Restaurants lose waiting staff to walking. They need a self-driving serving robot that carries food from the kitchen to the table on two open trays and brings used dishes back in a tub. Staff load it, choose a table by touch and walk away. The robot drives between chairs and guests, notices that the food has been taken, and returns by itself. Guests must reach both trays from the front and the sides.

It works indoors on tile and wood, among spills, feet, bags and projecting table tops. Anyone must be able to stop it by hand without relying on its software. Restaurant staff clean it; a technician services it with hand tools.

The maker assembles commercial service machines by hand from bought and made-to-drawing parts. A dedicated press die is allowed only for a piece used at least twice in each robot.

| Need | Target or limit |
|---|---|
| Quantity | 3,000 a year |
| Payload | 10 kg on each of three levels |
| Dishes | 300 mm plate flat on each tray; 140 mm glass anywhere on the lower tray |
| Used dishes | at least 10 litres |
| Speed | 1.2 m/s |
| Stopping | within 0.7 m, dry or wet |
| Running time | 11 hours |
| Recharge | within 5 hours |
| Size | at most 500 mm wide, 550 mm deep, 1,200 mm high |
| Turning | on the spot in a 700 mm aisle |
| Empty mass | at most 40 kg |
| Floor | 10 mm sills; 5 degree slopes at any heading |
| Sight | obstacles across its own width and height from 0.6 m ahead |
| Food taken | notices 100 g |
| Spill | 0.5 litre on any level, no harm to electronics |

**Design reasoning**

**1. What the floor and the load demand**

I size at the limits: 40 kg empty plus 30 kg payload, 70 kg. On a 5 degree slope gravity pulls with 70 × 9.81 × sin 5° = 60 N. Rolling drag at 1.5% adds 10 N. The hardest load for balance is two full trays above an empty tub.

**2. Two driven wheels on the body's centre line**

The body is round and both drive wheels stand on its middle axis, 350 mm apart, so it turns on the spot. The corners of the neck sweep a circle of about 575 mm.

Four casters steady it. With all six wheels fixed to one rigid plate, a 10 mm sill under the front casters lifts the plate 10 × 156/284 = 5.5 mm at the drive axle, and the tyres lose the floor. Sprung drive wheels keep contact, but their force doesn't grow with payload: at 150 N on the two tyres together, the laden slope needs a friction of 60/150 = 0.40.

I therefore link each trailing swing arm to a leading carrier that holds the front caster. The link acts 33 mm from the arm's pivot and 73 mm from the carrier's. The tyres then carry about 28% of the laden weight, and the slope needs 60/(0.28 × 687) = 0.31, or about 0.34 by estimate once it has shifted weight to the rear casters. Rubber buffers end the travel at 8 degrees up and 5 down.

**3. Hub motors without gears**

Each wheel needs (60 + 10) × 0.0695/2 = 2.4 N m on the slope. The chosen hub motor gives 3 N m rated and 9 N m peak. At 1.2 m/s its 139 mm tyre turns at 165 rpm; the motor reaches 270. Its own bearings carry the wheel, and a fixed shaft with flats sits in the die-cast arm. There is no parking brake: the driver holds the wheels by current.

**4. Trays carried from behind**

Four posts 25 mm thick, at the edge of a round body of the full 500 mm, would stand on a 475 mm circle, 336 mm apart between centres. That leaves 311 mm: a 300 mm plate just passes, but not with a hand beside it. So everything above the tub hangs from the rear.

- Two hollow aluminium uprights, 50 × 16 mm, rise from the chassis to a die-cast middle frame. With both trays' loads centred 170 mm ahead of the trays' middles each takes about 35 N m, roughly 25 MPa at its screw holes.
- Two S355 steel ribs, 8 × 20 mm, hook round from under that frame to the top deck. With 10 kg centred 170 mm ahead of the tray's middle and 6 kg of structure, each takes (98 × 0.404 + 59 × 0.229)/2 = 26.5 N m. At the M4 hole behind the screen the modulus is 315 mm³, which gives 84 MPa.

The top deck is 4 mm aluminium and weighs 1.1 kg; 2.5 mm steel would weigh 2.1 kg, a metre above the floor. The battery and the tub go low for the same reason.

**5. Weighing tells when the food is gone**

Every level stands on three 10 kg beam cells, so a full load right over one cell, with that cell's share of tray and plate, exceeds its rating by only a few percent, and one at the plate's edge by about 15%. A set screw in each cell lands after 0.1 mm; the cell sinks 0.085 mm at its rating, so the stop acts near 120%. Trays clear the fixed rings by 3 mm, and shells carry almost none of the weighed load.

**6. Spills go down and out**

Half a litre stands about 5 mm deep in a tray whose wall is 19.5 mm high. The tray's rim overhangs the ring, so an overflow mostly runs down the outside of the body; what gets under the tray meets a gutter. A rim with a soft silicone seal under each weighing plate keeps liquid from the cells. Tubes lead both tray gutters to the tub's well, and a hose drains the well through the chassis to the floor.

**7. Seeing tables as well as feet**

A lidar in a front slot scans 230 degrees about 226 mm up, which misses table tops and low steps. Four depth cameras fill in: two in the head, one looking up from the lip and one looking down under the head. The head cameras sit 161 mm off centre and aim 49 degrees outward. Their 127 degree fields reach 14.5 degrees past straight ahead, so they cross about 0.52 m before the head.

**8. Power and stopping**

Eleven hours at an average of 60 W take 660 Wh. A lithium-ion pack of 28 Ah holds 25.4 V × 28 Ah = 711 Wh, and would fall short once it had lost 7% of its capacity. I therefore take 35 Ah, or 889 Wh: worn to 80% it still gives 711 Wh, or 11.9 hours. Its 49 cells, 21 mm thick and 70 mm long, stand in five rows in a case of 132 × 250 × 89 mm.

A stop button on the front can't be seen from the screen's side, so a second one sits on the rear shell, between the neck's feet. The two are wired in series. One contact of each drops the drive relay and the other opens the driver's stop input; neither passes through the computer.

**9. Making it at 3,000 a year**

- **Shells, trays and tub:** injection moulded, 2.5 to 3.25 mm thick. Shells are flame-retardant PC-ABS; trays, tub and lid are PP. Each shell has one main pull, and tab holes across it are drilled afterwards. Shoulder screws seat on metal, so they don't crush the plastic.
- **Middle frame, swing arms, caster carriers:** die-cast aluminium, with draft, then drilled, reamed or tapped. Arms and carriers are symmetrical, so one die serves left and right.
- **Chassis plate, neck ribs, links:** laser-cut steel, then threaded or reamed.
- **Decks:** turret-punched. Drawn collars lengthen the threads in the two steel decks; the aluminium one takes clinch nuts.
- **Pivot brackets, head-camera brackets, weighing plates:** stamped, since each is used two to four times per robot.
- **Uprights:** sawn from extrusion. **Posts:** turned.

Bought: hub motors, casters, bushes, buffers, battery, driver, computer, lidar, cameras, load cells, 7 inch touchscreen, switches, lights, tubes, seals and fasteners.

**10. Leads**

Motor leads leave through the hollow shafts with a slack loop for the arm. Leads from the upper levels run beside the neck ribs and uprights, and are tied to the uprights together with the drain tubes. The front light's lead is coiled and unplugs at the shell.

**11. Assembly and service**

1. Fit brackets, levers, links, motors, casters and wheel liners to the chassis plate.
2. Slide in the battery with its guard, unplugged.
3. Add posts, the equipped electronics deck, uprights, charging port, rear base shell and wheel covers.
4. Fit the upper deck and tub deck, then build the lowest scale from above.
5. Lower the middle frame with its liner; add neck ribs, cameras, rear shell with its stop button, neck covers, screen and camera cover.
6. Fit the tray ring and middle scale, then the top deck, pan, cover and top scale.
7. Plug in the battery, close the front base shell, add trays and tub, then calibrate.

Two screws in the lidar slot release the front base shell, which bares the battery plug and fuses. Two more free the battery. A suction cup lifts the screen off its ball studs.

**12. Check against the brief**

| Target | Verdict |
|---|---|
| Quantity | processes chosen for 3,000 a year; making cost not costed |
| Payload | to be tested: the static stresses above are low, but the twist from 10 kg at one side of a tray has to be worked out before release |
| Dishes | met: flat tray floor about 350 mm for 300; 191 mm over the lower tray, about 150 mm at its rear under the neck, for 140 |
| Used dishes | met: about 13 litres for 10 |
| Speed | met: 165 of 270 rpm |
| Stopping | missed on wet tile that the map doesn't mark: about 1 m from 1.2 m/s; by estimate 0.55 m laden on dry tile, and 0.45 m where the map marks a wet floor and speed is cut to 0.8 m/s; missed down a dry 5 degree slope: 1.2²/(2 × (0.6 × 0.28 × 9.81 + 0.15 − 0.86)) = 0.77 m before any reaction time |
| Running time | to be tested: 14.8 h with a new battery and 11.9 h at 80% capacity, if the average really is 60 W; missed once capacity falls below 74% |
| Recharge | to be tested: 35 Ah/8 A = 4.4 h, which leaves 0.6 h for the taper |
| Size | met: 445 of 500 wide, about 495 of 550 deep from neck to front stop button, 1,046 of 1,200 mm high |
| Turning | met: about 575 of 700 mm |
| Mass | met as drawn: 33.4 kg specified, but a sum over the pieces gives 36.6 of 40 kg; it has to be redone with the brakes and tank below, and the first robots are weighed |
| Sills, slopes | missed on a wet slope; the rest to be tested |
| Sight | to be tested: head views cross at 0.52 m |
| 100 g, spills | to be tested |
| Reach | met: beside the lower tray stands only the neck, 198 mm wide, at the rear |
| Stop by hand | missed on slopes, where it can creep once a button cuts the drive; how far it rolls on the level has to be worked out |
| Cleaning | to be tested: trays, tub and lid lift off, gutters are wiped in place |

These weak spots stay open:

- With two full trays and an empty tub it tips sideways near 10 degrees, by estimate; margin on a cross slope is small.
- Slopes must be dry, and with power cut the robot can creep down one.
- The head windows' 16 mm clear height cuts the cameras' vertical view to about 55 degrees straight out.
- The rear stop button stands between the neck's feet: it is seen from behind, but hardly from the sides.
- A heavy item wholly outside the weighing plate can tip its tray on to the ring and spoil the reading.

To be done next. None of it is in the model that follows, and all of it holds up its release:

1. Change the link's lever arms so that the tyres carry at least 0.28 × 1.0/0.7 = 40% of the weight, for wet tile and wet slopes; pitching in braking has to be worked out anew, and a lower speed set for slopes.
2. Take hub motors with a spring-applied brake of at least 60 × 0.0695/2 = 2.1 N m each, which holds the robot with power cut; they weigh more, and draw current to keep the brakes off. At 80% capacity the battery leaves 711 − 660 = 51 Wh for that, or 4.6 W over 11 hours; if both brakes together draw more, it has to grow.
3. Set tyres and casters further apart, within the 55 mm of width still free, and work out side tipping again, also with both trays loaded at one side.
4. End the drain hose in a removable half-litre tank, so that nobody slips on what it drains; its place has to be found.
5. Put stop buttons where they show from both sides.
6. Draw the cameras' views as the windows cut them, and heighten the head windows wherever a gap is left.
7. Widen the weighing plates beyond 264 mm, so that no tray can tip, and set their cells further out, so that a load at the wider edge doesn't reach the overload stops.

design.py (build123d, millimetres) builds the pieces and their assembly, and ends with product, the parts list, where each made piece names the folder of its shop programs. Its other words: bodies: what moves as one, the first standing still; joins: how the copies of a body hold; joints: a tree, each at 0 in the pose drawn; holds_by: the pair that keeps a setting, or hand, or load; stops: copies that meet at the end of a range; loops: pins that close a linkage; rolls: how it runs on the floor; cables: drawn only; order: each copy with the way it comes from, and how far; show: about six seconds of the product at work; along: threaded on before the wire is fixed; carries: the load of its use; yearly: how many are made in a year; spec: the ratings, loads, sizes and flows of such a product; drives: what moves each axis; tools: tool points with their payload. Part 1 of 4:

FILE: design.py
"""Restaurant serving robot: two hub motors on swing arms, four casters, three weighed levels and a screen on a forked neck.

z is up and the robot drives toward +y; the screen faces the rear.
"""

import math
from functools import cache
from itertools import accumulate

from build123d import *


# ================================================================ sizes of the outside
WALL = 3  # large shells
BACK_WALL = 3.25  # the rear shell, whose melt has the longest way
THIN = 2.5  # small covers and trays
GAP = 0.25  # each cover stands this far back from a seam
SEAM_GROOVE = (0.8, 0.5)  # width and depth of a seam that is moulded into one cover
LAP, LAP_T, LAP_PLAY = 4, 1.5, 0.3  # a tongue behind a seam: its reach, its thickness and its play
BELT_GAP = 1.5  # the rear shell hangs from the head and the base from the chassis: their seam takes up the tolerances of both
FAR = 300  # beyond the body's radius
SKIRT_Z = 21
# radius and height of the body, from under the skirt to the middle tray
BODY = [(205, -40), (209, 100), (210, 190), (210, 250), (206.5, 320), (200, 385), (195, 440), (193, 520), (192.5, 590), (194, 636), (200, 669), (208.5, 701), (213.5, 735), (210.5, 757), (201, 779), (188, 800)]
BODY_R = 210
FLARE, FLARE_Z = (0, 0.5, 4.5, 14, 20, 10, 4), (80, 200)  # the base swells toward the wheel covers: by so much every 15 degrees from the front, fading between these heights
BELT_Z, BELT_REAR_Z, BELT_KNEE = 273, 215, -20  # where white meets dark: at the front, at the rear, and y of the turn
HEAD_R, HEAD_Z = BODY[-2]  # seam under the tray ring

PILLAR_Y = -58  # front edge of the pillars
GROOVE_X, GROOVE_Z, GROOVE_L = 170, 540, 160  # tongue and groove inside each pillar
LIP_Z, LIP_SLOPE = 379, 17.5  # the lip's height at the side seam, and its fall to the front
CEILING_Z, CEILING_SLOPE = 723.5, 1.3
MOUTH_R = (75, 85)  # lower and upper corner of the tub's opening
ROLL_OUT, ROLL_IN = 10, 7  # radii of its rolled edges
WELL_R, WELL_FLAT, WELL_CORNER, WELL_DRAFT = 162.5, 158, 60, 0.6
WELL_Z = BELT_Z + WALL
UPSTAND_H, LINER_FLOAT = 20, 1.5  # the well's floor turns up behind the liner, which hangs this far above it
STUB_Z, STUB_D = 400, 4  # what is left of the sprue behind the well
WINDOW_W, WINDOW_H, WINDOW_R, WINDOW_Z, WINDOW_ROLL = 182, 282, 62, 559, 7

SLOT_Z, SLOT_H, SLOT_R, SLOT_FLARE = 232, 44, 16, 3  # lidar slot
SLOT_END_Y = 9  # where its back wall comes out at the side
SLOT_SWEEP = 25  # the back wall's angle, so that the lidar sees 230 degrees
PLINTH = [(50, 216.5, 4), (43, 219.5, 1.5)]  # the slot's floor rises round the lidar in a step and a collar: radius, height and roll of each
COVER_Z, COVER_R, COVER_X = 95, 104, 222.5  # wheel covers
COVER_FACE_R, COVER_CROWN, COVER_BEVEL, COVER_ROLL, COVER_GAP = 84, 3, (16, 7), 4, 0.9  # COVER_BEVEL: width and fall of the ring round the face
FLAP_Z, FLAP_H, FLAP_FROM, FLAP_TO, FLAP_AJAR, FLAP_OPEN = 228, 40, -9, -65, 45, 95
PORT_TO = -78  # the recess runs on past the flap, and leaves a crescent for a finger
PORT_X = -183  # floor of the recess behind the flap
HINGE = (-206, -13)
LATCH, MAGNET, HINGE_PIN = (-199.5, -43, 241.5), (6, 3), (3, 45)  # where the flap's magnets meet; their size; the pin's
PORT_PARTS, BARREL_L = (-28, -57), 20  # y of the charging socket and the power button; how far the socket stands out
HINGE_PLAY, HINGE_GRIP = 0.2, 0.05  # of the pin in the flap, and in the housing

EYE_ANGLE, EYE_R, EYE_Z, EYE_W, EYE_H = 57, 205, 752, 116, 21  # camera windows, either side of the front; EYE_R reaches their chord
NOSE_X = 80  # the seams on either side of the head's nose
CHIN_Y, CHIN_W, CHIN_H, CHIN_R = 188, 58, 14, 3  # window of the upward camera
BROW_Y, BROW_W, BROW_H, BROW_R = 174, 76, 32, 8  # window of the floor camera, under the head
# The stop button's head stands 7 clear of the head's nose, for a stroke of 4, and its shallow dish leaves room for the fingers that twist it free.
STOP_Y, STOP_Z, STOP_DISH, STOP_FLARE = 200, 758, (40, 28), (55, 40)  # its seat; the floor of the dish and the slope of the sides
REAR_STOP_Y, REAR_STOP_Z, REAR_STOP_FLAT = -212, 735, 24  # the second button's seat, on the rear shell between the neck's feet, and its diameter
PANE, LEDGE = 1.5, 2.5  # the windows' thickness and the ledge they are bonded to

LEG_IN, LEG_OUT, LEG_ROLL, ARCH_Z, ARCH_R = 47, 99, 7, 825, 28
FOOT_Z, FOOT_BLEND = 772, 8  # seam across the legs; blend of the feet into the body
ELBOW_Y, ELBOW_Z, ELBOW_R, NECK_LEAN = -198, 812, 76, 28
# the neck's sections: y and z on its rear face, y and z on its front face, half width, how fully the rear face follows the carrier's round
NECK = [
    (-130, 733, -130, 777, 99, 0), (-160, 734, -160, 778, 99, 0), (-188, 735, -188, 778.5, 99, 0), (-211, 737, -204, 779.5, 99, 0),
    (-236, 746, -215, 783, 99, 0), (-256, 763, -225, 789.5, 99, 0), (-270, 786, -232, 799.5, 99, 0), (-274.5, 812, -236, 812, 99, 0),
    (-271, 835, -230.5, 835, 99, 0), (-264, 850, -222, 850, 99, 0), (-256, 865, -214, 865, 99, 0), (-232, 910, -190, 910, 99, 0),
    (-224, 925, -182, 925, 99, 0), (-216, 940, -174, 940, 99.5, 0), (-211.5, 951, -167.5, 951, 102, 0.15), (-210, 960, -160, 960, 107, 0.6),
    (-210, 967, -151, 967, 116, 0.95), (-210, 972.5, -141, 972.5, 129, 1.05), (-210, 975.5, -130, 975.5, 142, 1.1), (-210, 977, -116, 977, 154, 1.13),
    (-210, 978.5, -100, 978.5, 167, 1.11), (-210, 982, -80, 982, 182, 1.04), (-210, 990, -62, 990, 191, 1), (-210, 998, -58, 998, 193, 1),
    (-204, 1014, -54, 1014, 188, 1), (-190, 1048, -46, 1048, 176, 1),
]
SEAM_Z, SEAM_R, SEAM_TOP, SEAM_WINGS = 814, 54.5, 965, (113, 154)  # seam between the neck's covers: round the elbow, at the hand slot, under the shoulders
SHOULDER_Y, SHOULDER_Z, SHOULDER_RUN = -126, 1014, 34  # where the neck's covers end in the carrier
GRIP_Y, GRIP_W, GRIP_Z, GRIP_TOP, GRIP_RAKE = -168, 88, 951, 972, 28  # hand slot at its narrowest, and the rake of its roof
SCREEN_W, SCREEN_H, SCREEN_R, SCREEN_Z = 178, 110, 6, 892  # glass of a 7 inch panel
GLASS, GLASS_SUNK = 2.7, 1.2
PANEL_W, PANEL_H, PANEL_T = 165, 100, 6  # the panel behind the glass
BACK_PLATE, BACK_BOSS, STUD_WELL = (128, 94, 1), (7, 5), 16  # its steel back, the tapped bosses that stand this far off the panel, and their wells in the neck

CARRIER_Z, CARRIER_SEAM, CARRIER_ROUND = 977, 997, 14
RING_R, RING_H = 195, 24  # crest of the white rings round the trays, above their decks
TRAY_R, TRAY_FLOOR_R, TRAY_RIM_R, TRAY_H = 199, 178, 202, 22
TUB_Y, TUB_R, TUB_FLOOR_R, TUB_H, TUB_FLAT = 7, 156, 148, 193, 3  # TUB_FLAT: how far its front is cut back
LID_R, LID_H, LID_SKIRT, LID_GRIP_L, LID_GRIP = 164, 9, 12, 108, (3.5, 6)  # LID_GRIP: wider and deeper by

# ================================================================ sizes of the inside
CHASSIS_Z, CHASSIS_T, CHASSIS_R = 64, 4, 200
FLOOR_Z = CHASSIS_Z + CHASSIS_T
UNDER_Z = CHASSIS_Z - WALL - 0.05  # underside of the tabs that hang from it
POST_D, POST_L, POST_THREAD, POST_BREAK = 14, 100, 14, 0.5
DECK_T, DECK_R = 2.5, 196
LOWER_Z = FLOOR_Z + POST_L + DECK_T  # top of the electronics deck
UPPER_Z = LOWER_Z + POST_L + DECK_T  # top of the deck under the tub
MIDDLE_Z, FRAME_R, FRAME_WALL, FRAME_DEPTH, FRAME_BOSS = 766, 184, 3, 23, 9
FRAME_NOTCH, FRAME_NOSE = (112, 6), 153  # it is cut back for the cameras: width of a notch and its clearance behind the camera; y of the front edge
TOP_Z, TOP_T, TOP_R = 1007, 4, 184
COLLAR_H = {3: 0.5, 4: 0.8}  # collars drawn in the steel decks, as high as the metal of their holes gives
CLINCH = {3: (4.2, 6.3, 1.5), 4: (5.4, 7.9, 2)}  # clinch nuts in the aluminium deck: hole, and diameter and height of the body
RELIEF, RELIEF_R, KEY_HOLE = 8, 1.4, 9  # the notch beside a tab; a hole that passes an M4 head and its key
LEVELS = (UPPER_Z, MIDDLE_Z, TOP_Z)
UPRIGHT_ANGLE, UPRIGHT_R, UPRIGHT_W, UPRIGHT_T, UPRIGHT_WALL, UPRIGHT_PORTS, UPRIGHT_THREAD = 130, 179, 50, 16, 2.5, 39, 18
PAD_Z = MIDDLE_Z - 5  # the pads under the middle frame, on which uprights and neck ribs end
TIE_Z, TIE_PITCH = (LOWER_Z + 17.5, UPPER_Z - 20), 14  # screws from the uprights into the decks' tabs
RIB_X, RIB_T, RIB_DEPTH, RIB_ELBOW_Y, RIB_R, RIB_ENDS, RIB_THREAD = 72, 8, 20, -202, 44, (-72, 105), 12.5
NECK_BEND = RIB_R + RIB_DEPTH / 2  # what runs through the neck follows the middle of the ribs
TANG_SCREWS, ARM_SCREWS = (-160, -100, -82), (-148, 10, 90)  # y of the screws into a neck rib's lower and upper end
SPINE_PITCH, SPINE_THREAD = 50, 8  # the two screws into its back, behind the screen
GRIP_WEB_X = 18  # webs that stand on the hand slot's roof and bear under the top deck

TRACK, TYRE_D, TYRE_W, AXLE_D, AXLE_FLATS = 350, 139, 45, 14, 11
# On each side a link joins the trailing swing arm of the drive wheel to the leading carrier of the front caster, so that both share the weight at any
# payload, and all six wheels stay down over a 10 mm sill. The motor's torque works on that link. Driving, it takes weight off the caster and puts it on
# the tyre, which helps the caster up the sill. Braking, it presses the caster down, and up to a friction of 0.8 the tyres slip before the rear casters lift.
ARM_X, PIVOT_Y, PIVOT_Z, ARM_BUMP, ARM_DROOP = 124, 56, 92, 8, 5
LOW_PIVOT_Z = CHASSIS_Z - (PIVOT_Z - FLOOR_Z)  # the carriers turn in the same brackets, hung under the chassis plate
ARM_HUB, ARM_AXLE_HUB, ARM_WEB, ARM_FLANGE, ARM_DRAFT = 31.3, 26, 4.5, (5, 20), 2
HORN, LINK_L, LINK_FALL, LINK_W, LINK_T = (66, 127), 64, 40, 20, 8  # y and z of the link's pin on the swing arm; the link falls from there to the carrier
LINK_PIN, LINK_BUSH, LINK_BOSS_D = (10, 10), (12, 9), 16  # diameter and length of the link's pins and bushes
CASTER_PAD, CASTER_RIB = 5, (12, 9)  # a carrier's pad is this thick, with a rib over each pair of threads
PIN_D, PIN_THREAD, BUSH_D, BUSH_L, LEAD_IN = 8, (6, 11), 10, 10, 0.5
BRACKET_W, BRACKET_T, BRACKET_L, BRACKET_ROUND, BRACKET_HOLES = 40, 3, 34, 6, (14, 18)
PEG_D, PEG_H, PEG_PITCH, PEG_HOLE = 4, 1.5, 24, 4.2  # two half-sheared pegs square each bracket on the chassis
BUFFER_Y, BUFFER_D, BUFFER_ROUND, DROOP_H, BUMP_H = -42, 15, 2, 15, 15  # squat buffers, which stay upright and firm under a laden wheel
LINER_X, LINER_Y, LINER_HALF, LINER_REACH, LINER_H, LINER_GATE = 68.5, 7, 87, 160, 94, (26, 58)
MOTOR_BAY, CASTER_BAY_Y = (-26, 35), 94  # y of the openings in the chassis plate; the brackets stand on the bridge between them
FRONT_CASTER, REAR_CASTER = (93, 140), (88, -144)
CASTER_D, CASTER_TRAIL, CASTER_PLATE, CASTER_HOLES = 50, 12, 48, 36
BATTERY, GUARD_T, GUARD_W = (132, 250, 89), 1.5, 80
PAD, PAD_Y, PAD_T, PAD_GAP = (GUARD_W - 10, 30, 5), 100, 6, 4  # the guard squeezes each pad by a third

CELL, CELL_R, CELL_HOLES, CELL_PADS = (12.7, 80, 14), 85, (20, 35), (1, 2)  # beam cell: sizes, place, hole places from its middle, lower and upper pad
CELL_ANGLES, CELL_SINK = (0, 120, 240), 4.5
SCALE_R, SCALE_T = 132, 3
TRAY_LIFT = CELL[2] + SCALE_T
FLANGE_IN, FLANGE_OUT = 128, 146  # the rings' flange on their decks
RIM_R, RIM_T, RIM_H, LUG_R, LUG_W = 129.3, 2, 9, 118, 14  # a rim under each weighing plate keeps spills out; the rings are screwed down by lugs inside it
SEAL_WALL, SEAL_GRIP, SEAL_LIP, SEAL_LEAN, SEAL_PRESS = 1, 4, 0.6, 3, 0.4  # the seal on that rim; its lip is so soft that it takes under 0.1% of the load
SEAL_SLOT, SEAL_STRETCH = 1.2, 0.03  # its slot is narrower than the rim, and its ring this much under size
SPOUT_R, SPOUT_ANGLES, SPOUT_DIP = 138, (188, 141), 6  # outlets of the middle and the top gutter, and how far they reach below their decks' tops
TUBE, TUBE_BEND, TUBE_HOLE, TUBE_LIP, TUBE_DROP = (9, 6), 20, 12, (14.5, 1), 11  # their drain tubes; each has a moulded elbow that snaps into its deck
TUBE_LANE, OUTLET = 47.5, (100, -116, 310)  # the tubes run down behind the uprights, and end here in the tub's well
OVERLOAD_GAP = 0.1  # under the screw in each cell's free end, which sinks 0.085 at the rated load: it lands at 120%
HOSE, SPOUT_L, CLIP = (12, 9), 20, (0.6, 6)  # the well's drain: outside and bore of the hose; thickness and width of its clip
WEIGH_BOARD_R, WEIGH_LIFT, BOARD_T = 29, 3, 1.6
BOARD, BOARD_HOLES, BOARD_AT, STANDOFF_L = (84, 90), (75, 81), (120, -37), 10
DRIVER, DRIVER_Y, DRIVER_HOLES = (150, 97, 31), 32, (141, 70)
COMPUTER, COMPUTER_Y, COMPUTER_HOLES = (117, 112, 38), -105, (95, 124)
ANTENNAS = [(-50, -46), (50, -46)]  # on the computer
LIDAR_Y, LIDAR_D, LIDAR_HOLES, LIDAR_LEG = 132, 76, 63, 20
CAMERA, CAMERA_HOLES, CAMERA_VIEW = (90, 25, 25), 45, (127, 80)
CAMERA_R, CAMERA_TILT, CAMERA_TOE = 170, 4, 8  # the head cameras toe in, so that their views cross in the robot's path
CAMERA_SHEET, CAMERA_FOOT_R = 1.5, 158
# Two cameras on the centre line lean forward: the one in the lip looks up at seats and table tops, the one under the head down at feet, bags and steps.
CHIN_LENS, BROW_LENS, CAMERA_LEAN = (185.5, 314), (163, 737), 30
PLATE_HOLE, PLATE_DROP = (54, -16), MIDDLE_Z - BROW_LENS[1]  # from the lens to a fixing hole of its plate
SPEAKER_Y, SPEAKER_W, SPEAKER_HOLES = -168, 44, 36
PANEL_HOLE, PANEL_FLAT, PANEL_BODY = 16, 15, 18  # socket and buttons have a flat, and so have their holes
STRIP_Z, STRIP_H, STRIP_T, STRIP_ARC, STRIP_LEAD_R = 44, 10, 2.5, 112, 213
STRAP_Y, STRAP_REACH = -193, 8
TAB_DRAFT, TAB_PAD = 0.55, 1  # the shells' tabs, and the pads they lie on in the middle frame
STEP_D, STEP_HEAD, TAB_HOLE = 7, (13, 1.6), 7.8  # their M4 screws have a shoulder that seats on the metal, so that no plastic is crushed
STUD_D, STUD_BALL, STUD_NECK, STUD_HOLE, STUD_TAB = 5, 6.4, 6.7, 10, 20  # ball studs that snap through rubber grommets; the hole and the tab for such a grommet
SHELL_STUD, SCREEN_STUD = (3.5, 10), (3, 4)  # their threads: one forms its own in a boss, the other is M3
CLEAR = {3: 3.4, 3.5: 3.9, 4: 4.5, 5: 5.5}  # clearance holes; a hole of 3, 4, 5 or 6 is a thread
PITCH = {3: 0.5, 4: 0.7, 5: 0.8, 6: 1}
RUN_ON = 3  # the drill goes this far past a blind thread
PILOT_D, BOSS_D, STANDOFF_HOLE = 2.8, 7, 4.2  # for 3.5 screws in plastic; for pressed standoffs


def slope(degrees):
    return math.tan(math.radians(degrees))


def polar(radius, degrees, aside=0):
    """A place in plan: the angle runs from the front toward the right, aside runs the same way."""
    s, c = math.sin(math.radians(degrees)), math.cos(math.radians(degrees))
    return radius * s + aside * c, radius * c - aside * s


def both(*places):
    """Places on the right, and their twins on the left."""
    return [(side * x, y) for side in (-1, 1) for x, y in places]


def corners(middle, size):
    return [(middle[0] + i * size[0] / 2, middle[1] + j * size[1] / 2) for i in (-1, 1) for j in (-1, 1)]


# ================================================================ where the screws go, in plan
UPRIGHT_ENDS = both(*(polar(UPRIGHT_R, UPRIGHT_ANGLE, k * UPRIGHT_PORTS / 2) for k in (-1, 1)))
LOWER_POSTS, UPPER_POSTS = both((146, 108)), both((120, 20))
CASTERS = both(REAR_CASTER, FRONT_CASTER)
REAR_CASTER_SCREWS, FRONT_CASTER_SCREWS = ([p for c in both(caster) for p in corners(c, (CASTER_HOLES, CASTER_HOLES))] for caster in (REAR_CASTER, FRONT_CASTER))
PIVOTS = [(side * x, PIVOT_Y, z) for x, z in ((ARM_X, PIVOT_Z), (FRONT_CASTER[0], LOW_PIVOT_Z)) for side in (-1, 1)]
KNUCKLE = tuple(a + b for a, b in zip(HORN, polar(LINK_L, 90 + LINK_FALL)))  # y and z of the link's pin on the carrier
LINK_X, LINK_BOSS_W = (ARM_X + FRONT_CASTER[0]) / 2, ARM_X - FRONT_CASTER[0] - LINK_PIN[1]
BRACKETS = [(x, y) for x, y, _ in PIVOTS]
BRACKET_SCREWS = [p for at in BRACKETS for p in corners(at, BRACKET_HOLES)]
BRACKET_PEGS = [(x, y + k * PEG_PITCH / 2) for x, y in BRACKETS for k in (-1, 1)]
BUFFERS = both((ARM_X, BUFFER_Y))
LINER_SCREW = (LINER_X + 8.5, 73)
LINER_SCREWS = both(*((LINER_SCREW[0], LINER_Y + k * LINER_SCREW[1]) for k in (-1, 1)))
GUARD_SCREWS, GUARD_STUDS = (both((GUARD_W / 2 - 12, way * (BATTERY[1] + 25) / 2)) for way in (1, -1))
SPEAKER_SCREWS = corners((0, SPEAKER_Y), (SPEAKER_HOLES, SPEAKER_HOLES))
SKIRT_FRONT, SKIRT_REAR = both((45, 185)), both((56, -183))
COVER_TAB = (169, 84)
COVER_SCREWS = corners((0, 0), (2 * COVER_TAB[0], 2 * COVER_TAB[1]))
BASE_TABS = both((35, -183))
PORT_SCREWS = [(-172, -17), (-172, -70)]
BOARD_SCREWS = [p for c in both(BOARD_AT) for p in corners(c, BOARD_HOLES)]
DRIVER_SCREWS = corners((0, DRIVER_Y), DRIVER_HOLES)
COMPUTER_SCREWS = corners((0, COMPUTER_Y), COMPUTER_HOLES)
LIDAR_SCREWS = corners((0, LIDAR_Y), (LIDAR_HOLES, LIDAR_HOLES))
SLOT_SCREW = (184, 11, 236)  # the base's screws in the lidar slot: x, y of the deck's tab, z
BACK_STUD = (64, -180, 252)  # the rear shell's lower studs, likewise
COVER_STUD, STUD_COLLAR = (190, 50, 153), 14  # the wheel covers' upper studs: x of the lower deck's tab, y, z; their collars bear on the grommets
LINER_BOSSES, SPIGOT_L = both((110, -18), (35, -112)), 20  # the liner hangs from spigots under the middle frame
HEAD_REAR, HEAD_FRONT = [(0, -175), *both((173, -36))], both((78, 144), (173, 26))
CAMERA_FEET = both(*(tuple(Vector(polar(CAMERA_R, EYE_ANGLE)) + polar(CAMERA_FOOT_R - CAMERA_R, EYE_ANGLE - CAMERA_TOE, k * CAMERA_HOLES / 2))[:2] for k in (-1, 1)))
CHIN_BOSSES, BROW_FEET = (both((PLATE_HOLE[0], y + PLATE_HOLE[1])) for y, _ in (CHIN_LENS, BROW_LENS))
NECK_TABS = both((32, -173))
PAN_BOSSES = both(polar(168, 35), polar(168, 110))
NECK_SCREW_X, NECK_SCREW_Z = 42, (868, 912)
SPINE_SCREWS, SCREEN_STUDS = corners((0, 0), (2 * RIB_X, SPINE_PITCH)), corners((0, 0), (112, 76))  # in the screen's plane
RING_SCREWS = [polar(LUG_R, a + 60) for a in CELL_ANGLES]
CELL_SCREWS = [polar(CELL_R - h, a) for a in CELL_ANGLES for h in CELL_HOLES]
SCALE_SCREWS = [polar(CELL_R + h, a) for a in CELL_ANGLES for h in CELL_HOLES]
OVERLOAD_SCREWS = [polar(CELL_R + sum(CELL_HOLES) / 2, a) for a in CELL_ANGLES]
WEIGH_SCREWS = [polar(WEIGH_BOARD_R - 5, a) for a in (60, 300)]
MIDDLE_SPOUT, TOP_SPOUT = (polar(SPOUT_R, a) for a in SPOUT_ANGLES)
LEVEL_PASS, SEAL_BORE = (0, -42), 3  # each level's lead goes down here, through a slit grommet that closes round it
MOTOR_PASS, REAR_PASS, FRONT_PASS = (90, 30), (96, -108), (114, 109)  # the front one leaves room for the battery's plug and the bend behind it
DRAIN = (-REAR_PASS[0], REAR_PASS[1])  # the hose goes straight down through the decks and the chassis
DECK_PASSES, GROMMET = both(MOTOR_PASS, REAR_PASS) + both(FRONT_PASS)[:1], (18, 13)  # passages in the electronics deck; the hole and the bore of their grommets


# ================================================================ where the leads plug in
UP, DOWN, AHEAD, ASTERN, LEFT, RIGHT = (0, 0, 1), (0, 0, -1), (0, 1, 0), (0, -1, 0), (-1, 0, 0), (1, 0, 0)
LANE_R, LANES = 176, (32, 40)  # two lanes on each side of an upright
BAND_Z, BAND = (420, 630), (2.5, 1)  # cable ties round upright and lanes: heights, width and thickness
SHROUD = 3  # a socket stands this far out of its case
# sockets of the bought units, in their own coordinates: place, the way they face, and the lead's diameter
BATTERY_SOCKET = ((-BATTERY[0] / 2, FRONT_PASS[1], 64), LEFT, 7)  # high on the pack, clear of the swing of the caster carrier and its link
DRIVER_SOCKETS = {
    "left": ((-64, MOTOR_PASS[1] - DRIVER_Y, 20), LEFT, 5), "right": ((64, MOTOR_PASS[1] - DRIVER_Y, 20), RIGHT, 5),
    "supply": ((-48, -41, DRIVER[2]), UP, 7), "stop": ((-20, -41, DRIVER[2]), UP, 3), "CAN": ((48, -41, DRIVER[2]), UP, 3),
}
LANE_Y = [polar(LANE_R, UPRIGHT_ANGLE, aside)[1] - COMPUTER_Y for aside in LANES]
COMPUTER_SOCKETS = {
    **{name: ((22 * n - 44, 49, COMPUTER[2]), UP, 4) for n, name in enumerate(["supply", "speaker", "lidar", "upward camera", "controller"])},
    "left camera": ((-COMPUTER[0] / 2, LANE_Y[0], 15), LEFT, 4), "screen": ((-COMPUTER[0] / 2, LANE_Y[1], 29), LEFT, 4),
    "right camera": ((COMPUTER[0] / 2, LANE_Y[0], 15), RIGHT, 4), "floor camera": ((COMPUTER[0] / 2, LANE_Y[1], 29), RIGHT, 4),
}
LIDAR_SOCKET = ((-LIDAR_D / 2, 0, 10), LEFT, 4)
CAMERA_SOCKET = ((CAMERA[0] / 2, 14, 0), RIGHT, 4)
SCREEN_SOCKET = ((8, 12, -14), AHEAD, 4)
STOP_SOCKET = ((0, 0, -PANEL_BODY), DOWN, 3)
LIGHT_SOCKET, LIGHT_ANGLE = ((0, 197, 194), ASTERN, 3), 35  # it is stuck inside the front base shell, at this angle
COIL_AT, COIL_R, COIL_PITCH, COIL_TURNS = (112, 125, 184), 10.2, 8, 8  # the coiled part of its lead lies on the electronics deck
# the middles of the connectors on the boards
POWER_PLUGS = {"battery": (24, -23), "drive": (24, 35), "charger": (-26, 9), "switch": (-31, -16), "stop": (-35, -29), "rear stop": (-24, -37), "enable": (-11, -38), "computer": (2, -38), "link": (-16, 38)}
CONTROL_PLUGS = {"link": (12, 38), "front light": (-18, 38), "CAN": (-35, 20), "tub": (-35, -2), "USB": (-35, -22), "rear light": (-22, -38), "top tray": (8, -38), "middle tray": (35, -22)}
WEIGH_PLUG_R = 23


# ================================================================ small tools
def across(y):
    """A sketch plane that stands across the robot and faces the rear."""
    return Plane.XZ.offset(-y)


def level(z):
    return Plane.XY.offset(z)


def block(x=(-FAR, FAR), y=(-FAR, FAR), z=(-FAR, 4 * FAR)):
    """A box between two values on each axis."""
    return Solid.make_box(x[1] - x[0], y[1] - y[0], z[1] - z[0], Plane((x[0], y[0], z[0])))


def rod(at, way, d, length, draft=0):
    """A round bar from a point along a direction; with draft it widens on its way."""
    plane = Plane(at, z_dir=way)
    return Solid.make_cone(d / 2, d / 2 + length * slope(draft), length, plane) if draft else Solid.make_cylinder(d / 2, length, plane)


def sideways(outline, radius=0, half=FAR):
    """An outline in y and z, extruded to both sides."""
    with BuildPart() as prism:
        with BuildSketch(Plane.YZ):
            with BuildLine():
                FilletPolyline(outline, radius=radius, close=True) if radius else Polyline(outline, close=True)
            make_face()
        extrude(amount=half, both=True)
    return prism.part


def turned(outline, radius=0):
    """An outline in radius and z, revolved."""
    with BuildPart() as part:
        with BuildSketch(Plane.XZ):
            with BuildLine():
                FilletPolyline(outline, radius=radius, close=True) if radius else Polyline(outline, close=True)
            make_face()
        revolve(axis=Axis.Z)
    return part.part


def set_in(line, inset):
    """A line of straight runs, moved to its left by the inset."""
    runs = [(Vector(b) - Vector(a)).normalized().rotate(Axis.Z, 90) for a, b in zip(line, line[1:])]
    moved = [Vector(p) + (a + b) * (inset / (1 + a.dot(b))) for p, a, b in zip(line, [runs[0], *runs], [*runs, runs[-1]])]
    return [(p.X, p.Y) for p in moved]


def blind_thread(at, way, d, depth):
    """A tapped hole, with the drill's run-on and point."""
    core = (d - PITCH[d]) / 2
    return turned([(0, 0), (d / 2, 0), (d / 2, depth), (core, depth), (core, depth + RUN_ON), (0, depth + RUN_ON + 0.6 * core)]).moved(Plane(at, z_dir=way).location)


def holes(places, d):
    """Round holes, to be taken out of a sketch."""
    return [Face(Wire.make_circle(d / 2, Plane((x, y, 0)))) for x, y in places]


# ================================================================ the skin; each solid can be had set in by a wall
@cache
def barrel(inset=0):
    """The body's figure of revolution."""
    line = Edge.make_spline([Vector(p) for p in BODY])
    with BuildPart() as part:
        with BuildSketch(Plane.XZ):
            with BuildLine():
                side = Spline([line @ (k / 40) + (line % (k / 40)).rotate(Axis.Z, 90) * inset for k in range(41)])
                Polyline(side @ 1, (0, (side @ 1).Y), (0, (side @ 0).Y), side @ 0)
            make_face()
        revolve(axis=Axis.Z)
    return part.part


@cache
def base(inset=0):
    """The dark base: round at the top, and squarer toward the skirt."""
    line, (low, high) = Edge.make_spline([Vector(p) for p in BODY]), FLARE_Z
    half_turn = [*FLARE[:0:-1], *FLARE[:-1]]
    sections = []
    for radius, z, _ in (line @ (k / 40) for k in range(17)):
        fade = (1 + math.cos(math.pi * min(max((z - low) / (high - low), 0), 1))) / 2
        points = [Vector(*polar(radius - inset + fade * flare, 90 - 15 * n), z) for n, flare in enumerate(2 * half_turn)]
        sections.append(Wire([Edge.make_spline(points, periodic=True, parameters=range(len(points) + 1))]))
    return Solid.make_loft(sections)


def belt(offset=0):
    """All that lies above the line where white meets dark."""
    fall = (BELT_Z - BELT_REAR_Z) / (BODY_R + BELT_KNEE)
    z = BELT_Z + offset
    return sideways([(FAR, z), (BELT_KNEE, z), (-FAR, z - (FAR + BELT_KNEE) * fall), (-FAR, 900), (FAR, 900)], [0, 120, 0, 0, 0])


def lip_z(y, inset=0):
    return LIP_Z - y * slope(LIP_SLOPE) - inset / math.cos(math.radians(LIP_SLOPE))


def ceiling(inset=0):
    """The underside of the head within the pillars; it hangs a little below the rolled edge."""
    return Plane((0, 0, CEILING_Z - 1 + inset), x_dir=(1, 0, 0), z_dir=(0, -slope(CEILING_SLOPE), 1))


def ceiling_z(y, inset=0):
    return ceiling(inset).origin.Z + y * slope(CEILING_SLOPE)


def mouth(inset=0):
    """The opening for the tub, as seen from the side."""
    y = PILLAR_Y - inset
    lower = [(v, lip_z(v, inset)) for v in (FAR, y)]
    upper = [(v, CEILING_Z + inset + v * slope(CEILING_SLOPE)) for v in (y, FAR)]
    return sideways(lower + upper, [0, MOUTH_R[0] + inset, MOUTH_R[1] + inset, 0])


def flatted(radius, flat, corner):
    """A circle with a flat toward the front: the plan of the tub and of its well."""
    with BuildSketch() as plan:
        Circle(radius)
        with Locations((0, flat)):
            Rectangle(2 * radius, radius, align=(Align.CENTER, Align.MIN), mode=Mode.SUBTRACT)
        fillet(plan.vertices().group_by(Axis.Y)[-1], corner)
    return plan.sketch


def well(inset=0):
    with BuildPart() as part:
        for z in (WELL_Z - inset, HEAD_Z + 40):
            out = inset + (z - WELL_Z) * slope(WELL_DRAFT)
            with BuildSketch(level(z)):
                add(flatted(WELL_R + out, WELL_FLAT + out, WELL_CORNER + out))
        loft(ruled=True)
    return part.part


@cache
def torso(inset=0):
    """The white body: two pillars, the lip and the head, with rolled edges."""
    with BuildPart() as part:
        add(barrel(inset))
        add(mouth(inset), mode=Mode.SUBTRACT)
        fillet([e for e in part.edges(Select.NEW) if e.geom_type != GeomType.LINE], ROLL_OUT - inset)
        add(well(inset), mode=Mode.SUBTRACT)
        fillet([e for e in part.edges(Select.NEW) if e.center().Z < HEAD_Z], ROLL_IN - inset)
        with BuildSketch(ceiling(inset)):
            Circle(WELL_R + 16 - inset)
        extrude(amount=70)
    return part.part


def window(inset=0):
    """The rear window; it narrows inward for draft."""
    with BuildPart() as part:
        with BuildSketch(across(-230)):
            with Locations((0, WINDOW_Z)):
                RectangleRounded(WINDOW_W + 2 * (inset + 2), WINDOW_H + 2 * (inset + 2), WINDOW_R + inset + 2)
        extrude(amount=-115 - inset, taper=1.5)
    return part.part


def foot(x, inset=0):
    """The bowl in which a leg of the neck turns into the body."""
    half, r = (LEG_OUT - LEG_IN) / 2 - inset, ELBOW_R - inset
    with BuildPart() as part:
        with BuildSketch(Plane.YZ.offset(x)):
            with BuildLine():
                bend = CenterArc((ELBOW_Y, ELBOW_Z), r, 190, 76)
                run = PolarLine(bend @ 1, 40, direction=bend % 1)
                Polyline(run @ 1, ((run @ 1).X, (bend @ 0).Y), bend @ 0)
            make_face()
        extrude(amount=LEG_OUT - LEG_IN, both=True)
        with BuildSketch(level(ELBOW_Z)):
            with Locations((x, ELBOW_Y - 47)):
                Trapezoid(2 * half + 2, 170, 90.7)
        extrude(amount=-2 * ELBOW_R, mode=Mode.INTERSECT)
        add(block(z=(FOOT_Z - GAP, 4 * FAR)), mode=Mode.SUBTRACT)
        fillet([e for e in part.edges() if abs(e.center().X - x) > half / 2 and e.center().Z < FOOT_Z - 5 and (e.geom_type != GeomType.LINE or e.center().Z < ELBOW_Z - r + 5)], 8 - inset)
    return part.part


@cache
def back(inset=0):
    """The body's back, with the window rolled inward and the feet of the neck."""
    with BuildPart() as part:
        add(barrel(inset))
        add(window(inset), mode=Mode.SUBTRACT)
        fillet(part.edges(Select.NEW), WINDOW_ROLL - inset)
        add([foot(side * (LEG_IN + LEG_OUT) / 2, inset) for side in (-1, 1)])
        fillet([e for e in part.edges(Select.NEW) if (e @ 0.5).Z < FOOT_Z - 1], FOOT_BLEND + inset)
    return part.part


def slot_y(x):
    """The back wall of the lidar slot."""
    return SLOT_END_Y + (BODY_R - abs(x)) * slope(SLOT_SWEEP)


def plinth(inset=0):
    """The steps round the lidar; they widen and rise toward the slot's back wall, for draft."""
    with BuildPart() as part:
        for radius, z, roll in PLINTH:
            with BuildSketch(Plane((0, LIDAR_Y, z - inset), x_dir=RIGHT, z_dir=(0, slope(0.6), 1))):
                with BuildLine():
                    nose = CenterArc((0, 0), radius - inset, 10, 160)
                    Polyline(nose @ 1, nose @ 1 + (nose % 1) * 80, nose @ 0 - (nose % 0) * 80, nose @ 0)
                make_face()
            extrude(amount=-20)
            if roll > inset:
                fillet(part.faces().sort_by(Axis.Z)[-1].edges().sort_by(Axis.Y)[1:], roll - inset)
    return part.part


def slot_seam(grow=0):
    """The seam in the slot's floor, from the plinth to the front edge."""
    (width, depth), y, z = SEAM_GROOVE, LIDAR_Y + PLINTH[0][0] + 0.2 - grow, SLOT_Z - SLOT_H / 2
    floor = [(v, z - (v - slot_y(0)) * SLOT_FLARE / FAR - depth - grow) for v in (y, BODY_R + 5)]
    return sideways([*floor, (BODY_R + 5, z + 1), (y, z + 1)], half=width / 2 + grow)


@cache
def snout(inset=0):
    """The base's front, less the lidar slot; floor and roof open out for draft."""
    y, half = slot_y(0) - inset / math.cos(math.radians(SLOT_SWEEP)), SLOT_H / 2 + inset
    with BuildPart() as slot:
        with BuildSketch(Plane.YZ):
            with BuildLine():
                FilletPolyline((y + FAR, SLOT_Z - half - SLOT_FLARE), (y, SLOT_Z - half), (y, SLOT_Z + half), (y + FAR, SLOT_Z + half + SLOT_FLARE), radius=[0, SLOT_R + inset, SLOT_R + inset, 0], close=True)
            make_face()
        extrude(amount=250, dir=(1, -slope(SLOT_SWEEP), 0))
        mirror(about=Plane.YZ)
        add(plinth(inset), mode=Mode.SUBTRACT)
    with BuildPart() as part:
        add(base(inset))
        add(slot.part, mode=Mode.SUBTRACT)
        if inset < 1:
            fillet(part.edges(Select.NEW), 2.5 - inset)
    return part.part


def slot_wells(inset=0):
    """Counterbores for the two screws in the slot's back wall."""
    x, y, z = SLOT_SCREW
    return [rod((side * x, y + WALL - inset, z), (0, 1, 0), 9 + 2 * inset, 14, 1) for side in (-1, 1)]


def hub_cap(inset=0):
    """The right wheel cover: a low dome in a bevelled ring, whose side runs into the base."""
    width, fall = COVER_BEVEL
    line = set_in([(COVER_R + 6, -80), (COVER_FACE_R + width, -COVER_CROWN - fall), (COVER_FACE_R, -COVER_CROWN), (0, COVER_CROWN)], inset)
    with BuildPart() as part:
        with BuildSketch(Plane((COVER_X, 0, COVER_Z), x_dir=(0, 0, -1), z_dir=(0, -1, 0))) as section:
            with BuildLine():
                TangentArc((0, -inset), line[2], tangent=(1, 0))
                Polyline(*line[2::-1], (0, line[0][1]), (0, -inset))
            make_face()
            fillet([section.vertices().sort_by_distance((*corner, 0))[0] for corner in line[1:3]], COVER_ROLL - inset)
        revolve(axis=Axis((0, 0, COVER_Z), (1, 0, 0)))
    return part.part


def wheel_arches():
    return [hub_cap(-COVER_GAP), hub_cap(-COVER_GAP).rotate(Axis.Z, 180)]


def port_shape(grow, x_in, draft=0, front=None, rear=PORT_TO):
    """The outline of recess and flap, grown all round, from x_in out through the left side."""
    front = FLAP_FROM + grow if front is None else front
    with BuildPart() as part:
        with BuildSketch(Plane.YZ.offset(x_in)) as outline:
            with Locations((front, FLAP_Z)):
                Rectangle(front - rear + grow, FLAP_H + 2 * grow, align=(Align.MAX, Align.CENTER))
            fillet(outline.vertices().group_by(Axis.X)[0], FLAP_H / 2 + grow - 1)
        extrude(amount=-40, taper=draft)
    return part.part


def eye(grow=0):
    """The right camera window's outline; it runs out sideways, with draft."""
    out = Vector(polar(1, EYE_ANGLE))
    with BuildPart() as part:
        for run in (-25, 110):
            wider = 2 * (grow + run * slope(1))
            with BuildSketch(Plane(out * EYE_R + (run, 0, EYE_Z), x_dir=out.rotate(Axis.Z, 90), z_dir=out)):
                SlotOverall(EYE_W + wider, EYE_H + wider)
        loft(ruled=True)
    return part.part


@cache
def eye_opening(side):
    """A camera window's rebate and the hole within it."""
    with BuildPart() as part:
        add(eye(GAP))
        add(barrel(PANE + 0.1), mode=Mode.SUBTRACT)
        add(eye(-LEDGE))
        if side < 0:
            mirror(about=Plane.YZ, mode=Mode.REPLACE)
    return part.part


def chin_plane(inset=0):
    """The top of the lip at the upward camera."""
    return Plane((0, CHIN_Y, lip_z(CHIN_Y, inset)), x_dir=(1, 0, 0), z_dir=(0, slope(LIP_SLOPE), 1))


def chin_rebate(inset=0):
    with BuildPart() as part:
        with BuildSketch(chin_plane(PANE + 0.1 + inset)):
            RectangleRounded(CHIN_W + 2 * (GAP + inset), CHIN_H + 2 * (0.6 + inset), CHIN_R + inset)
        extrude(amount=8, dir=(0, 0, 1))
    return part.part


def brow_plane(inset=0):
    """The underside of the head at the floor camera."""
    return ceiling(inset).shift_origin((0, BROW_Y, ceiling_z(BROW_Y, inset)))


def brow_opening():
    """The rebate of the floor camera's window and the hole within it."""
    with BuildPart() as part:
        for depth, grow in ((PANE + 0.1, GAP), (WALL + 1.5, -LEDGE)):
            with BuildSketch(brow_plane(depth)):
                RectangleRounded(BROW_W + 2 * grow, BROW_H + 2 * grow, BROW_R + grow)
            extrude(amount=-40, taper=-2)
    return part.part


def stop_dish(inset=0):
    """The dish from which the stop button stands out."""
    with BuildPart() as part:
        for run in (-inset, 30):
            with BuildSketch(across(STOP_Y + run)):
                with Locations((0, STOP_Z)):
                    SlotOverall(*(size + 2 * (run * slope(flare) + inset / math.cos(math.radians(flare))) for size, flare in zip(STOP_DISH, STOP_FLARE)))
        loft(ruled=True)
    return part.part


def nose_seams(grow=0):
    width, depth = SEAM_GROOVE
    with BuildPart() as part:
        add([block((x - width / 2 - grow, x + width / 2 + grow), (0, FAR), (CEILING_Z, HEAD_Z + 1)) for x in (-NOSE_X, NOSE_X)])
        add(barrel(depth + grow), mode=Mode.SUBTRACT)
    return part.part


def evenly(rows, step):
    """Rows at even steps along a fair curve through the given ones."""
    spans = [max(math.dist(a[:2], b[:2]), math.dist(a[2:4], b[2:4]), 1.4 * abs(a[4] - b[4])) for a, b in zip(rows, rows[1:])]
    starts, count, out = [0, *accumulate(spans)], 3 * round(sum(spans) / step), []
    for run in (starts[-1] * i / count for i in range(count + 1)):
        k = max(i for i in range(len(spans)) if starts[i] <= run)
        out.append([a + (b - a) * (run - starts[k]) / spans[k] for a, b in zip(rows[k], rows[k + 1])])
    for _ in range(6):
        out[1:-1] = [[(a + 2 * b + c) / 4 for a, b, c in zip(*three)] for three in zip(out, out[1:], out[2:])]
    return out[::3]


def neck_section(y0, z0, y1, z1, half, rounded):
    """Control points of one section, a rounded bar whose rear face is an arc; the tenth lies on its widest line."""
    rear, depth = Vector(0, y0, z0), math.dist((y0, z0), (y1, z1))
    way, radius = (Vector(0, y1, z1) - rear) / depth, -y0 / max(rounded, 1e-5)
    corner = 11 + 0.15 * (half - LEG_OUT)
    sweep = math.asin((half - 0.9) / radius)
    step = (sweep - corner / radius) / 6
    cage = radius * 3 / (2 + math.cos(step))
    side = [(cage * math.sin(a), radius - cage * math.cos(a)) for a in (k * step for k in range(7))]
    sag = radius * (1 - math.cos(sweep))
    seam = sag + min(0.55 * (depth - sag), 23)
    side += [(half - 0.9, sag), (half - 0.3, (sag + seam) / 2), (half, seam), (half - 0.3, (seam + depth) / 2), (half - 0.9, depth)]
    side += [((half - corner) * k / 6, depth) for k in range(6, -1, -1)]
    return [rear + way * u + (x, 0, 0) for x, u in side + [(-x, u) for x, u in side[-2:0:-1]]]


@cache
def neck_net():
    return [neck_section(*row) for row in evenly(NECK, 13)]


@cache
def neck(inset=0):
    """The neck, from its toes to its shoulders."""
    net, sections = neck_net(), []
    for i, row in enumerate(net):
        up = [b - a for a, b in zip(net[max(i - 1, 0)], net[min(i + 1, len(net) - 1)])]
        points = []
        for j, p in enumerate(row):
            a, b = ((q - r).cross(up[j]).normalized() for q, r in ((p, row[j - 1]), (row[(j + 1) % len(row)], p)))
            q = p - (a + b) * (inset / (1 + a.dot(b)))
            points.append(Vector(q.X, p.Y if i == 0 else q.Y, p.Z if i == len(net) - 1 else q.Z))
        sections.append(Wire([Edge.make_bspline(points, range(len(row) + 1), 3, periodic=True)]))
    return Solid.make_loft(sections)


@cache
def behind_neck_seam(offset=0):
    """All that lies behind the seam between the neck's covers: it follows the widest line up the sides, and out under the shoulders."""
    (inner, outer), front = SEAM_WINGS, GRIP_Y + offset
    with BuildPart() as part:
        with BuildSketch(Plane.YZ):
            with BuildLine():
                elbow = CenterArc((ELBOW_Y + offset, SEAM_Z), SEAM_R, 250, -70 - NECK_LEAN)
                knee = elbow @ 1 + (elbow % 1) * ((GRIP_Z - (elbow @ 1).Y) / (elbow % 1).Y)
                FilletPolyline(elbow @ 1, knee, (front, SEAM_TOP), radius=25)
                Polyline((front, SEAM_TOP), (front, 1100), (-400, 1100), (-400, 700), ((elbow @ 0).X, 700), elbow @ 0)
            make_face()
        extrude(amount=FAR, both=True)
        with BuildSketch(level(GRIP_Z)):
            Polygon((inner - offset, front), (FAR, front), (FAR, SHOULDER_Y + 5), (outer - offset, SHOULDER_Y + 5), align=None)
            mirror(about=Plane.YZ)
        extrude(amount=1100 - GRIP_Z)
    return part.part


def neck_passages(way, inset=0):
    """The hand slot and the arch between the legs; they widen to the rear (way -1) or to the front (way 1)."""
    with BuildPart() as part:
        for out in (-22, 62):
            roof = GRIP_TOP + inset + out * (slope(GRIP_RAKE) if way < 0 else 0.03)
            floor = GRIP_Z - inset - out * 0.03
            if way < 0 and out < 0:
                out, roof, floor = 0, GRIP_TOP + inset, GRIP_Z - inset
            with BuildSketch(across(GRIP_Y + way * out)) as slot:
                with Locations((0, (roof + floor) / 2)):
                    Rectangle(GRIP_W + 2 * inset + out * 0.1, roof - floor)
                fillet(slot.vertices().group_by(Axis.Y)[0], 0.45 * (GRIP_TOP - GRIP_Z) + inset + out * 0.03)
                fillet(slot.vertices().group_by(Axis.Y)[-1], 0.45 * (roof - floor))
        loft(ruled=True)
        with BuildSketch(across(ELBOW_Y - 52 + 110 * way)):
            with Locations((0, ARCH_Z - 60)):
                RectangleRounded(2 * (LEG_IN + inset + 2), 2 * (62 + inset), ARCH_R + inset + 2)
        extrude(amount=160 * way, taper=1)
    return part.part


def screen_plane(depth=0):
    """The neck's rear face at the middle of the screen, or a plane that far under it."""
    out = Vector(0, -math.cos(math.radians(NECK_LEAN)), math.sin(math.radians(NECK_LEAN)))
    y = ELBOW_Y + ELBOW_R / out.Y + (SCREEN_Z - ELBOW_Z) * slope(NECK_LEAN)
    return Plane((0, y, SCREEN_Z), x_dir=(1, 0, 0), z_dir=out).offset(-depth)


def pocket_depth():
    """The floor of the screen's pocket lies on the backs of the neck ribs."""
    return -screen_plane().to_local_coords(Vector(0, RIB_ELBOW_Y, PAD_Z + RIB_R)).Z - RIB_R - RIB_DEPTH - THIN


def in_pocket(places, depth=0):
    """Places on the floor of the screen's pocket, or that far under it."""
    return [screen_plane(pocket_depth() + depth).location * Pos(*p) for p in places]


def neck_screw_seats():
    """Where the heads of the four screws behind the screen bear."""
    return [Vector(side * NECK_SCREW_X, screen_plane().origin.Y + (z - SCREEN_Z) * slope(NECK_LEAN) + 22, z) for side in (-1, 1) for z in NECK_SCREW_Z]


def screen_pocket(inset=0):
    """The rebate for the glass, the pocket for the panel and the wells of its studs and screws; their lower walls run along the mould's pull."""
    floor = pocket_depth()
    recesses = [((0, 0), PANEL_W + 1, PANEL_H + 1, 2, 0, floor), *((at, STUD_WELL, STUD_WELL, STUD_WELL / 2 - 1, floor, floor + BACK_BOSS[1]) for at in SCREEN_STUDS)]
    rebate = [((0, 0), SCREEN_W + 0.6, SCREEN_H + 0.6, SCREEN_R, 0, GLASS_SUNK)] if inset < 1 else []
    with BuildPart() as part:
        for (x, y), w, h, radius, top, depth in recesses + rebate:
            for rise in (0, depth - top + inset + 3):
                shear = rise * slope(NECK_LEAN + 1)
                with BuildSketch(screen_plane(depth + inset - rise)):
                    with Locations((x, y - shear / 2)):
                        RectangleRounded(w + 2 * inset + rise * 0.06, h + 2 * inset + shear, radius + inset + rise * 0.03)
            loft(ruled=True)
        add([rod(p + (0, inset, 0), (0, -1, 0), 8 + 2 * inset, 20 + inset, 1.5) for p in neck_screw_seats()])
    return part.part


def shoulders(offset=0):
    """The part of the carrier that the neck's covers take up, and all of the neck down to its feet."""
    y, z = SHOULDER_Y + offset, SHOULDER_Z + offset
    return sideways([(y, FOOT_Z - offset), (y, CARRIER_SEAM + offset), (y - SHOULDER_RUN, z), (-FAR, z), (-FAR, FOOT_Z - offset)], [0, 0, 40, 0, 0])

@cache
def neck_half(way, inset=0):
    """The rear (way -1) or the front half (way 1) of the neck, with the edges of slot and arch rolled; set in, it reaches past its seams."""
    beyond, middle = inset - GAP, behind_neck_seam(4 * way).solid()
    with BuildPart() as part:
        add(neck(inset))
        add(shoulders(beyond if way < 0 else LEG_ROLL + inset), mode=Mode.INTERSECT)
        add(behind_neck_seam(-way * beyond), mode=Mode.INTERSECT if way < 0 else Mode.SUBTRACT)
        add(block(y=(-150 + inset, FAR), z=(0, ARCH_Z)), mode=Mode.SUBTRACT)
        add(neck_passages(way, inset), mode=Mode.SUBTRACT)
        rims = [e for e in part.edges(Select.NEW) if e.geom_type == GeomType.BSPLINE]
        fillet([e for e in rims if middle.is_inside(e @ 0.5) == (way < 0) and (e @ 0.5).Z > FOOT_Z + 1], LEG_ROLL - inset)
        if way < 0:
            add(screen_pocket(inset), mode=Mode.SUBTRACT)
    return part.part


def ring_line(rim_r, rim_z, deck_z):
    """The section of a ring round a tray, from its outer seam over the crest and the ledge down to its flange."""
    crest, ledge = deck_z + RING_H, deck_z + TRAY_LIFT - 3
    return [(rim_r, rim_z), (RING_R + 1, crest), (RING_R - 4, crest), (TRAY_FLOOR_R + 2, ledge), (FLANGE_OUT + 1, ledge), (FLANGE_OUT, deck_z + THIN), (FLANGE_IN, deck_z + THIN)]


def ring_skin(rim_r, rim_z, deck_z, inset=0):
    line = set_in([*ring_line(rim_r, rim_z, deck_z)[:-1], (0, deck_z + THIN)], inset)
    lean = (Vector(line[0]) - Vector(line[1])).normalized() * 25
    start, low = (line[0][0] + lean.X, line[0][1] + lean.Y), min(rim_z, deck_z) - 30 - inset
    return turned([start, *line[1:], (0, low), (start[0], low)], [0, max(3 - inset, 0.5), max(3 - inset, 0.5), 5 + inset, 3.5 - inset, 1 + inset, 0, 0, 0])


def pan_skin(inset=0):
    r, z = BODY_R - inset, CARRIER_Z + inset
    return turned([(0, z), (r - 0.7, z), (r + 1, z + 60), (0, z + 60)], [0, CARRIER_ROUND - inset, 0, 0])


def tray_skin(inset=0):
    line = set_in([(0, 0), (TRAY_FLOOR_R, 0), (TRAY_R, TRAY_H - THIN), (TRAY_R + 0.3, TRAY_H + 10)], inset)
    return turned([*line, (0, line[-1][1])], [0, 8 - inset, 0, 0, 0])


def tub_plan(radius):
    return flatted(radius, radius - TUB_FLAT, WELL_CORNER + radius - WELL_R)


def stack(rows):
    """A solid through the tub's plan at each (radius, z)."""
    return Solid.make_loft([tub_plan(radius).face().outer_wire().moved(Pos(0, 0, z)) for radius, z in rows], ruled=True)


def tub_skin(inset=0):
    with BuildPart() as part:
        add(stack([(TUB_FLOOR_R - inset, inset), (TUB_R - inset + 10 * (TUB_R - TUB_FLOOR_R) / TUB_H, TUB_H + 10)]))
        fillet(part.edges().group_by(Axis.Z)[0], 5 - inset)
    return part.part


def lid_skin(inset=0):
    """The lid, with z = 0 where it lies on the tub: skirt, bead, sunk top and a grip at each side."""
    line = set_in([(LID_R + 1, -30), (LID_R - 0.3, THIN - 2), (LID_R - 2, THIN), (LID_R - 6, THIN), (LID_R - 7.5, LID_H), (LID_R - 14, LID_H), (LID_R - 15, THIN), (0, THIN)], inset)
    with BuildPart() as grips:
        add(stack(set_in([(LID_R + LID_GRIP[0] + 1, -30), (LID_R + LID_GRIP[0] - 0.5, -3), (LID_R - 4, THIN - 0.5)], inset)))
        with BuildSketch(level(-35)):
            Rectangle(2 * FAR, LID_GRIP_L - 2 * inset + 3)
        extrude(amount=50, taper=3, mode=Mode.INTERSECT)
    with BuildPart() as part:
        add(stack(line[:5]))
        add(stack([line[6], (line[5][0] + 0.3, line[5][1] + 2)]), mode=Mode.SUBTRACT)
        add(grips.part)
    return part.part


# ================================================================ mouldings
def tab(left=-10, right=10, reach=96):
    """A tab that points along +y, for a screw at the origin; it thickens and widens back to its wall."""
    nose, rise = 8, slope(TAB_DRAFT)
    with BuildPart() as part:
        for y, wider in ((nose, 0), (-reach, 2)):
            with BuildSketch(across(y)):
                with Locations(((left + right) / 2, WALL / 2 + 0.02)):
                    Rectangle(right - left + 2 * wider, WALL - 0.1 - 2 * y * rise)
        loft()
    return part.part


def open_slot():
    """A slot that slides astern under the head of a shoulder screw at the origin."""
    with BuildPart() as part:
        with BuildSketch(level(-1)):
            Circle(TAB_HOLE / 2)
            Polygon(*both((TAB_HOLE / 2 + 1, -10)), *both((TAB_HOLE / 2, 0))[::-1], align=None)
        extrude(amount=WALL + 2)
    return part.part


def tabs(places, z, way):
    """Tabs that point toward +y (way 1) or -y (way -1); at the side of the body a tab is a shelf along the wall."""
    spans = [(-10, 10) if abs(x) < 150 else (-8, 50) if x * way > 0 else (-50, 8) for x, _ in places]
    return [tab(*span).moved(Pos(x, y, z) * Rot(0, 0, 90 - 90 * way)) for (x, y), span in zip(places, spans)]


def tab_holes(places, z):
    """The holes that are drilled in tabs at that height, as (mouth, way, diameter)."""
    return [((x, y, z + WALL + 0.2), DOWN, TAB_HOLE) for x, y in places]


def drill(moulding, bores):
    with BuildPart() as part:
        add(moulding)
        add([rod(*bore, WALL + 0.5) for bore in bores], mode=Mode.SUBTRACT)
    return part.part


def fin(x, y, z, size, length, draft=TAB_DRAFT):
    """A standing rib along the mould's pull: its tip of that size lies at y, and it grows over its length astern (or, negative, ahead)."""
    with BuildPart() as part:
        with BuildSketch(across(y)):
            with Locations((x, z)):
                RectangleRounded(*size, 0.3)
        extrude(amount=length, taper=-draft)
    return part.part


def lap_rebate():
    """What the front shells give up of their outer walls to the rear shell's tongue."""
    with BuildPart() as part:
        add(barrel(LAP_T))
        add(block(y=(-1, LAP + GAP)), mode=Mode.INTERSECT)
        add([block(x=(-UPRIGHT_R, UPRIGHT_R)), mouth(ROLL_OUT - GAP)], mode=Mode.SUBTRACT)
    return part.part


def panel_hole(place):
    """The hole for a socket or button, with the flat that keeps it from turning."""
    with BuildPart() as part:
        add(rod((0, 0, 1), DOWN, PANEL_HOLE + 0.2, WALL + 2))
        add(block(x=(PANEL_FLAT - PANEL_HOLE / 2 + 0.1, FAR)), mode=Mode.SUBTRACT)
    return part.part.moved(place)


def screw_boss(at, way, length, depth):
    """A boss for a 3.5 thread-forming screw, from its face back to the wall, and its cored pilot hole."""
    return rod(at, way, BOSS_D, length, 1), rod(Vector(at) + Vector(way) * depth, -Vector(way), PILOT_D - 0.2, depth + 0.5, 0.5)


BASE_TAB_Z, HEAD_TAB_Z = LOWER_Z - DECK_T - WALL - 0.05, MIDDLE_Z + TAB_PAD
DRILLED = {  # holes across the pull of a mould
    "Rear base shell": tab_holes(SKIRT_REAR, UNDER_Z) + tab_holes(BASE_TABS, BASE_TAB_Z),
    "Wheel cover": tab_holes(COVER_SCREWS[2:], UNDER_Z),
    "Port housing": tab_holes(PORT_SCREWS, LOWER_Z),
    "Rear shell": tab_holes(HEAD_REAR, HEAD_TAB_Z),
    "Camera cover": tab_holes(HEAD_FRONT, HEAD_TAB_Z),
    "Rear neck cover": tab_holes(NECK_TABS, TOP_Z) + [(p.position, -screen_plane().z_dir, d) for places, d, sunk in ((SPINE_SCREWS, TAB_HOLE, 0), (SCREEN_STUDS, STUD_HOLE, BACK_BOSS[1]))
                                                       for p in in_pocket(places, sunk - 0.2)],
}


@cache
def base_rear_moulding():
    behind = BACK_WALL + LAP_PLAY
    with BuildPart() as tongue:  # it stands up behind the rear shell's edge, and a stay at each end bears on the upper deck
        add(barrel(WALL / 2))
        add(belt(-BELT_GAP - 2), mode=Mode.INTERSECT)
        add(block(y=(-FAR, -GAP)), mode=Mode.INTERSECT)
        stays = sideways([(0, UPPER_Z - 0.5), (0, UPPER_Z - 2), (-60, UPPER_Z - 2.6), (-60, UPPER_Z + 0.1)]) - block(x=(-DECK_R, DECK_R))
        add([belt(LAP), belt(-BELT_GAP) - barrel(behind), barrel(behind + LAP_T) - stays], mode=Mode.SUBTRACT)
    with BuildPart() as room:
        add(base(WALL))
        add(tabs(SKIRT_REAR, UNDER_Z, 1) + tabs(BASE_TABS, BASE_TAB_Z, 1), mode=Mode.SUBTRACT)
    with BuildPart() as shell:
        add(base())
        add(block(y=(-FAR, -GAP), z=(SKIRT_Z, FAR)), mode=Mode.INTERSECT)
        add(room.part, mode=Mode.SUBTRACT)
        add([belt(-BELT_GAP), *wheel_arches()], mode=Mode.SUBTRACT)
        add(port_shape(THIN + 2 * GAP, PORT_X + 5, front=5), mode=Mode.SUBTRACT)
        add(tongue.part)
    return shell.part


@cache
def make_base_rear():
    return drill(base_rear_moulding(), DRILLED["Rear base shell"])


def lidar_gate():
    """The opening in the slot's floor and back wall that slides round the lidar."""
    with BuildPart() as part:
        with BuildSketch(level(SLOT_Z - SLOT_H / 2 - 10)):
            with Locations((0, LIDAR_Y - 50)):
                SlotCenterToCenter(100, LIDAR_D + 2, rotation=90)
        extrude(amount=SLOT_H - 2)
    return part.part
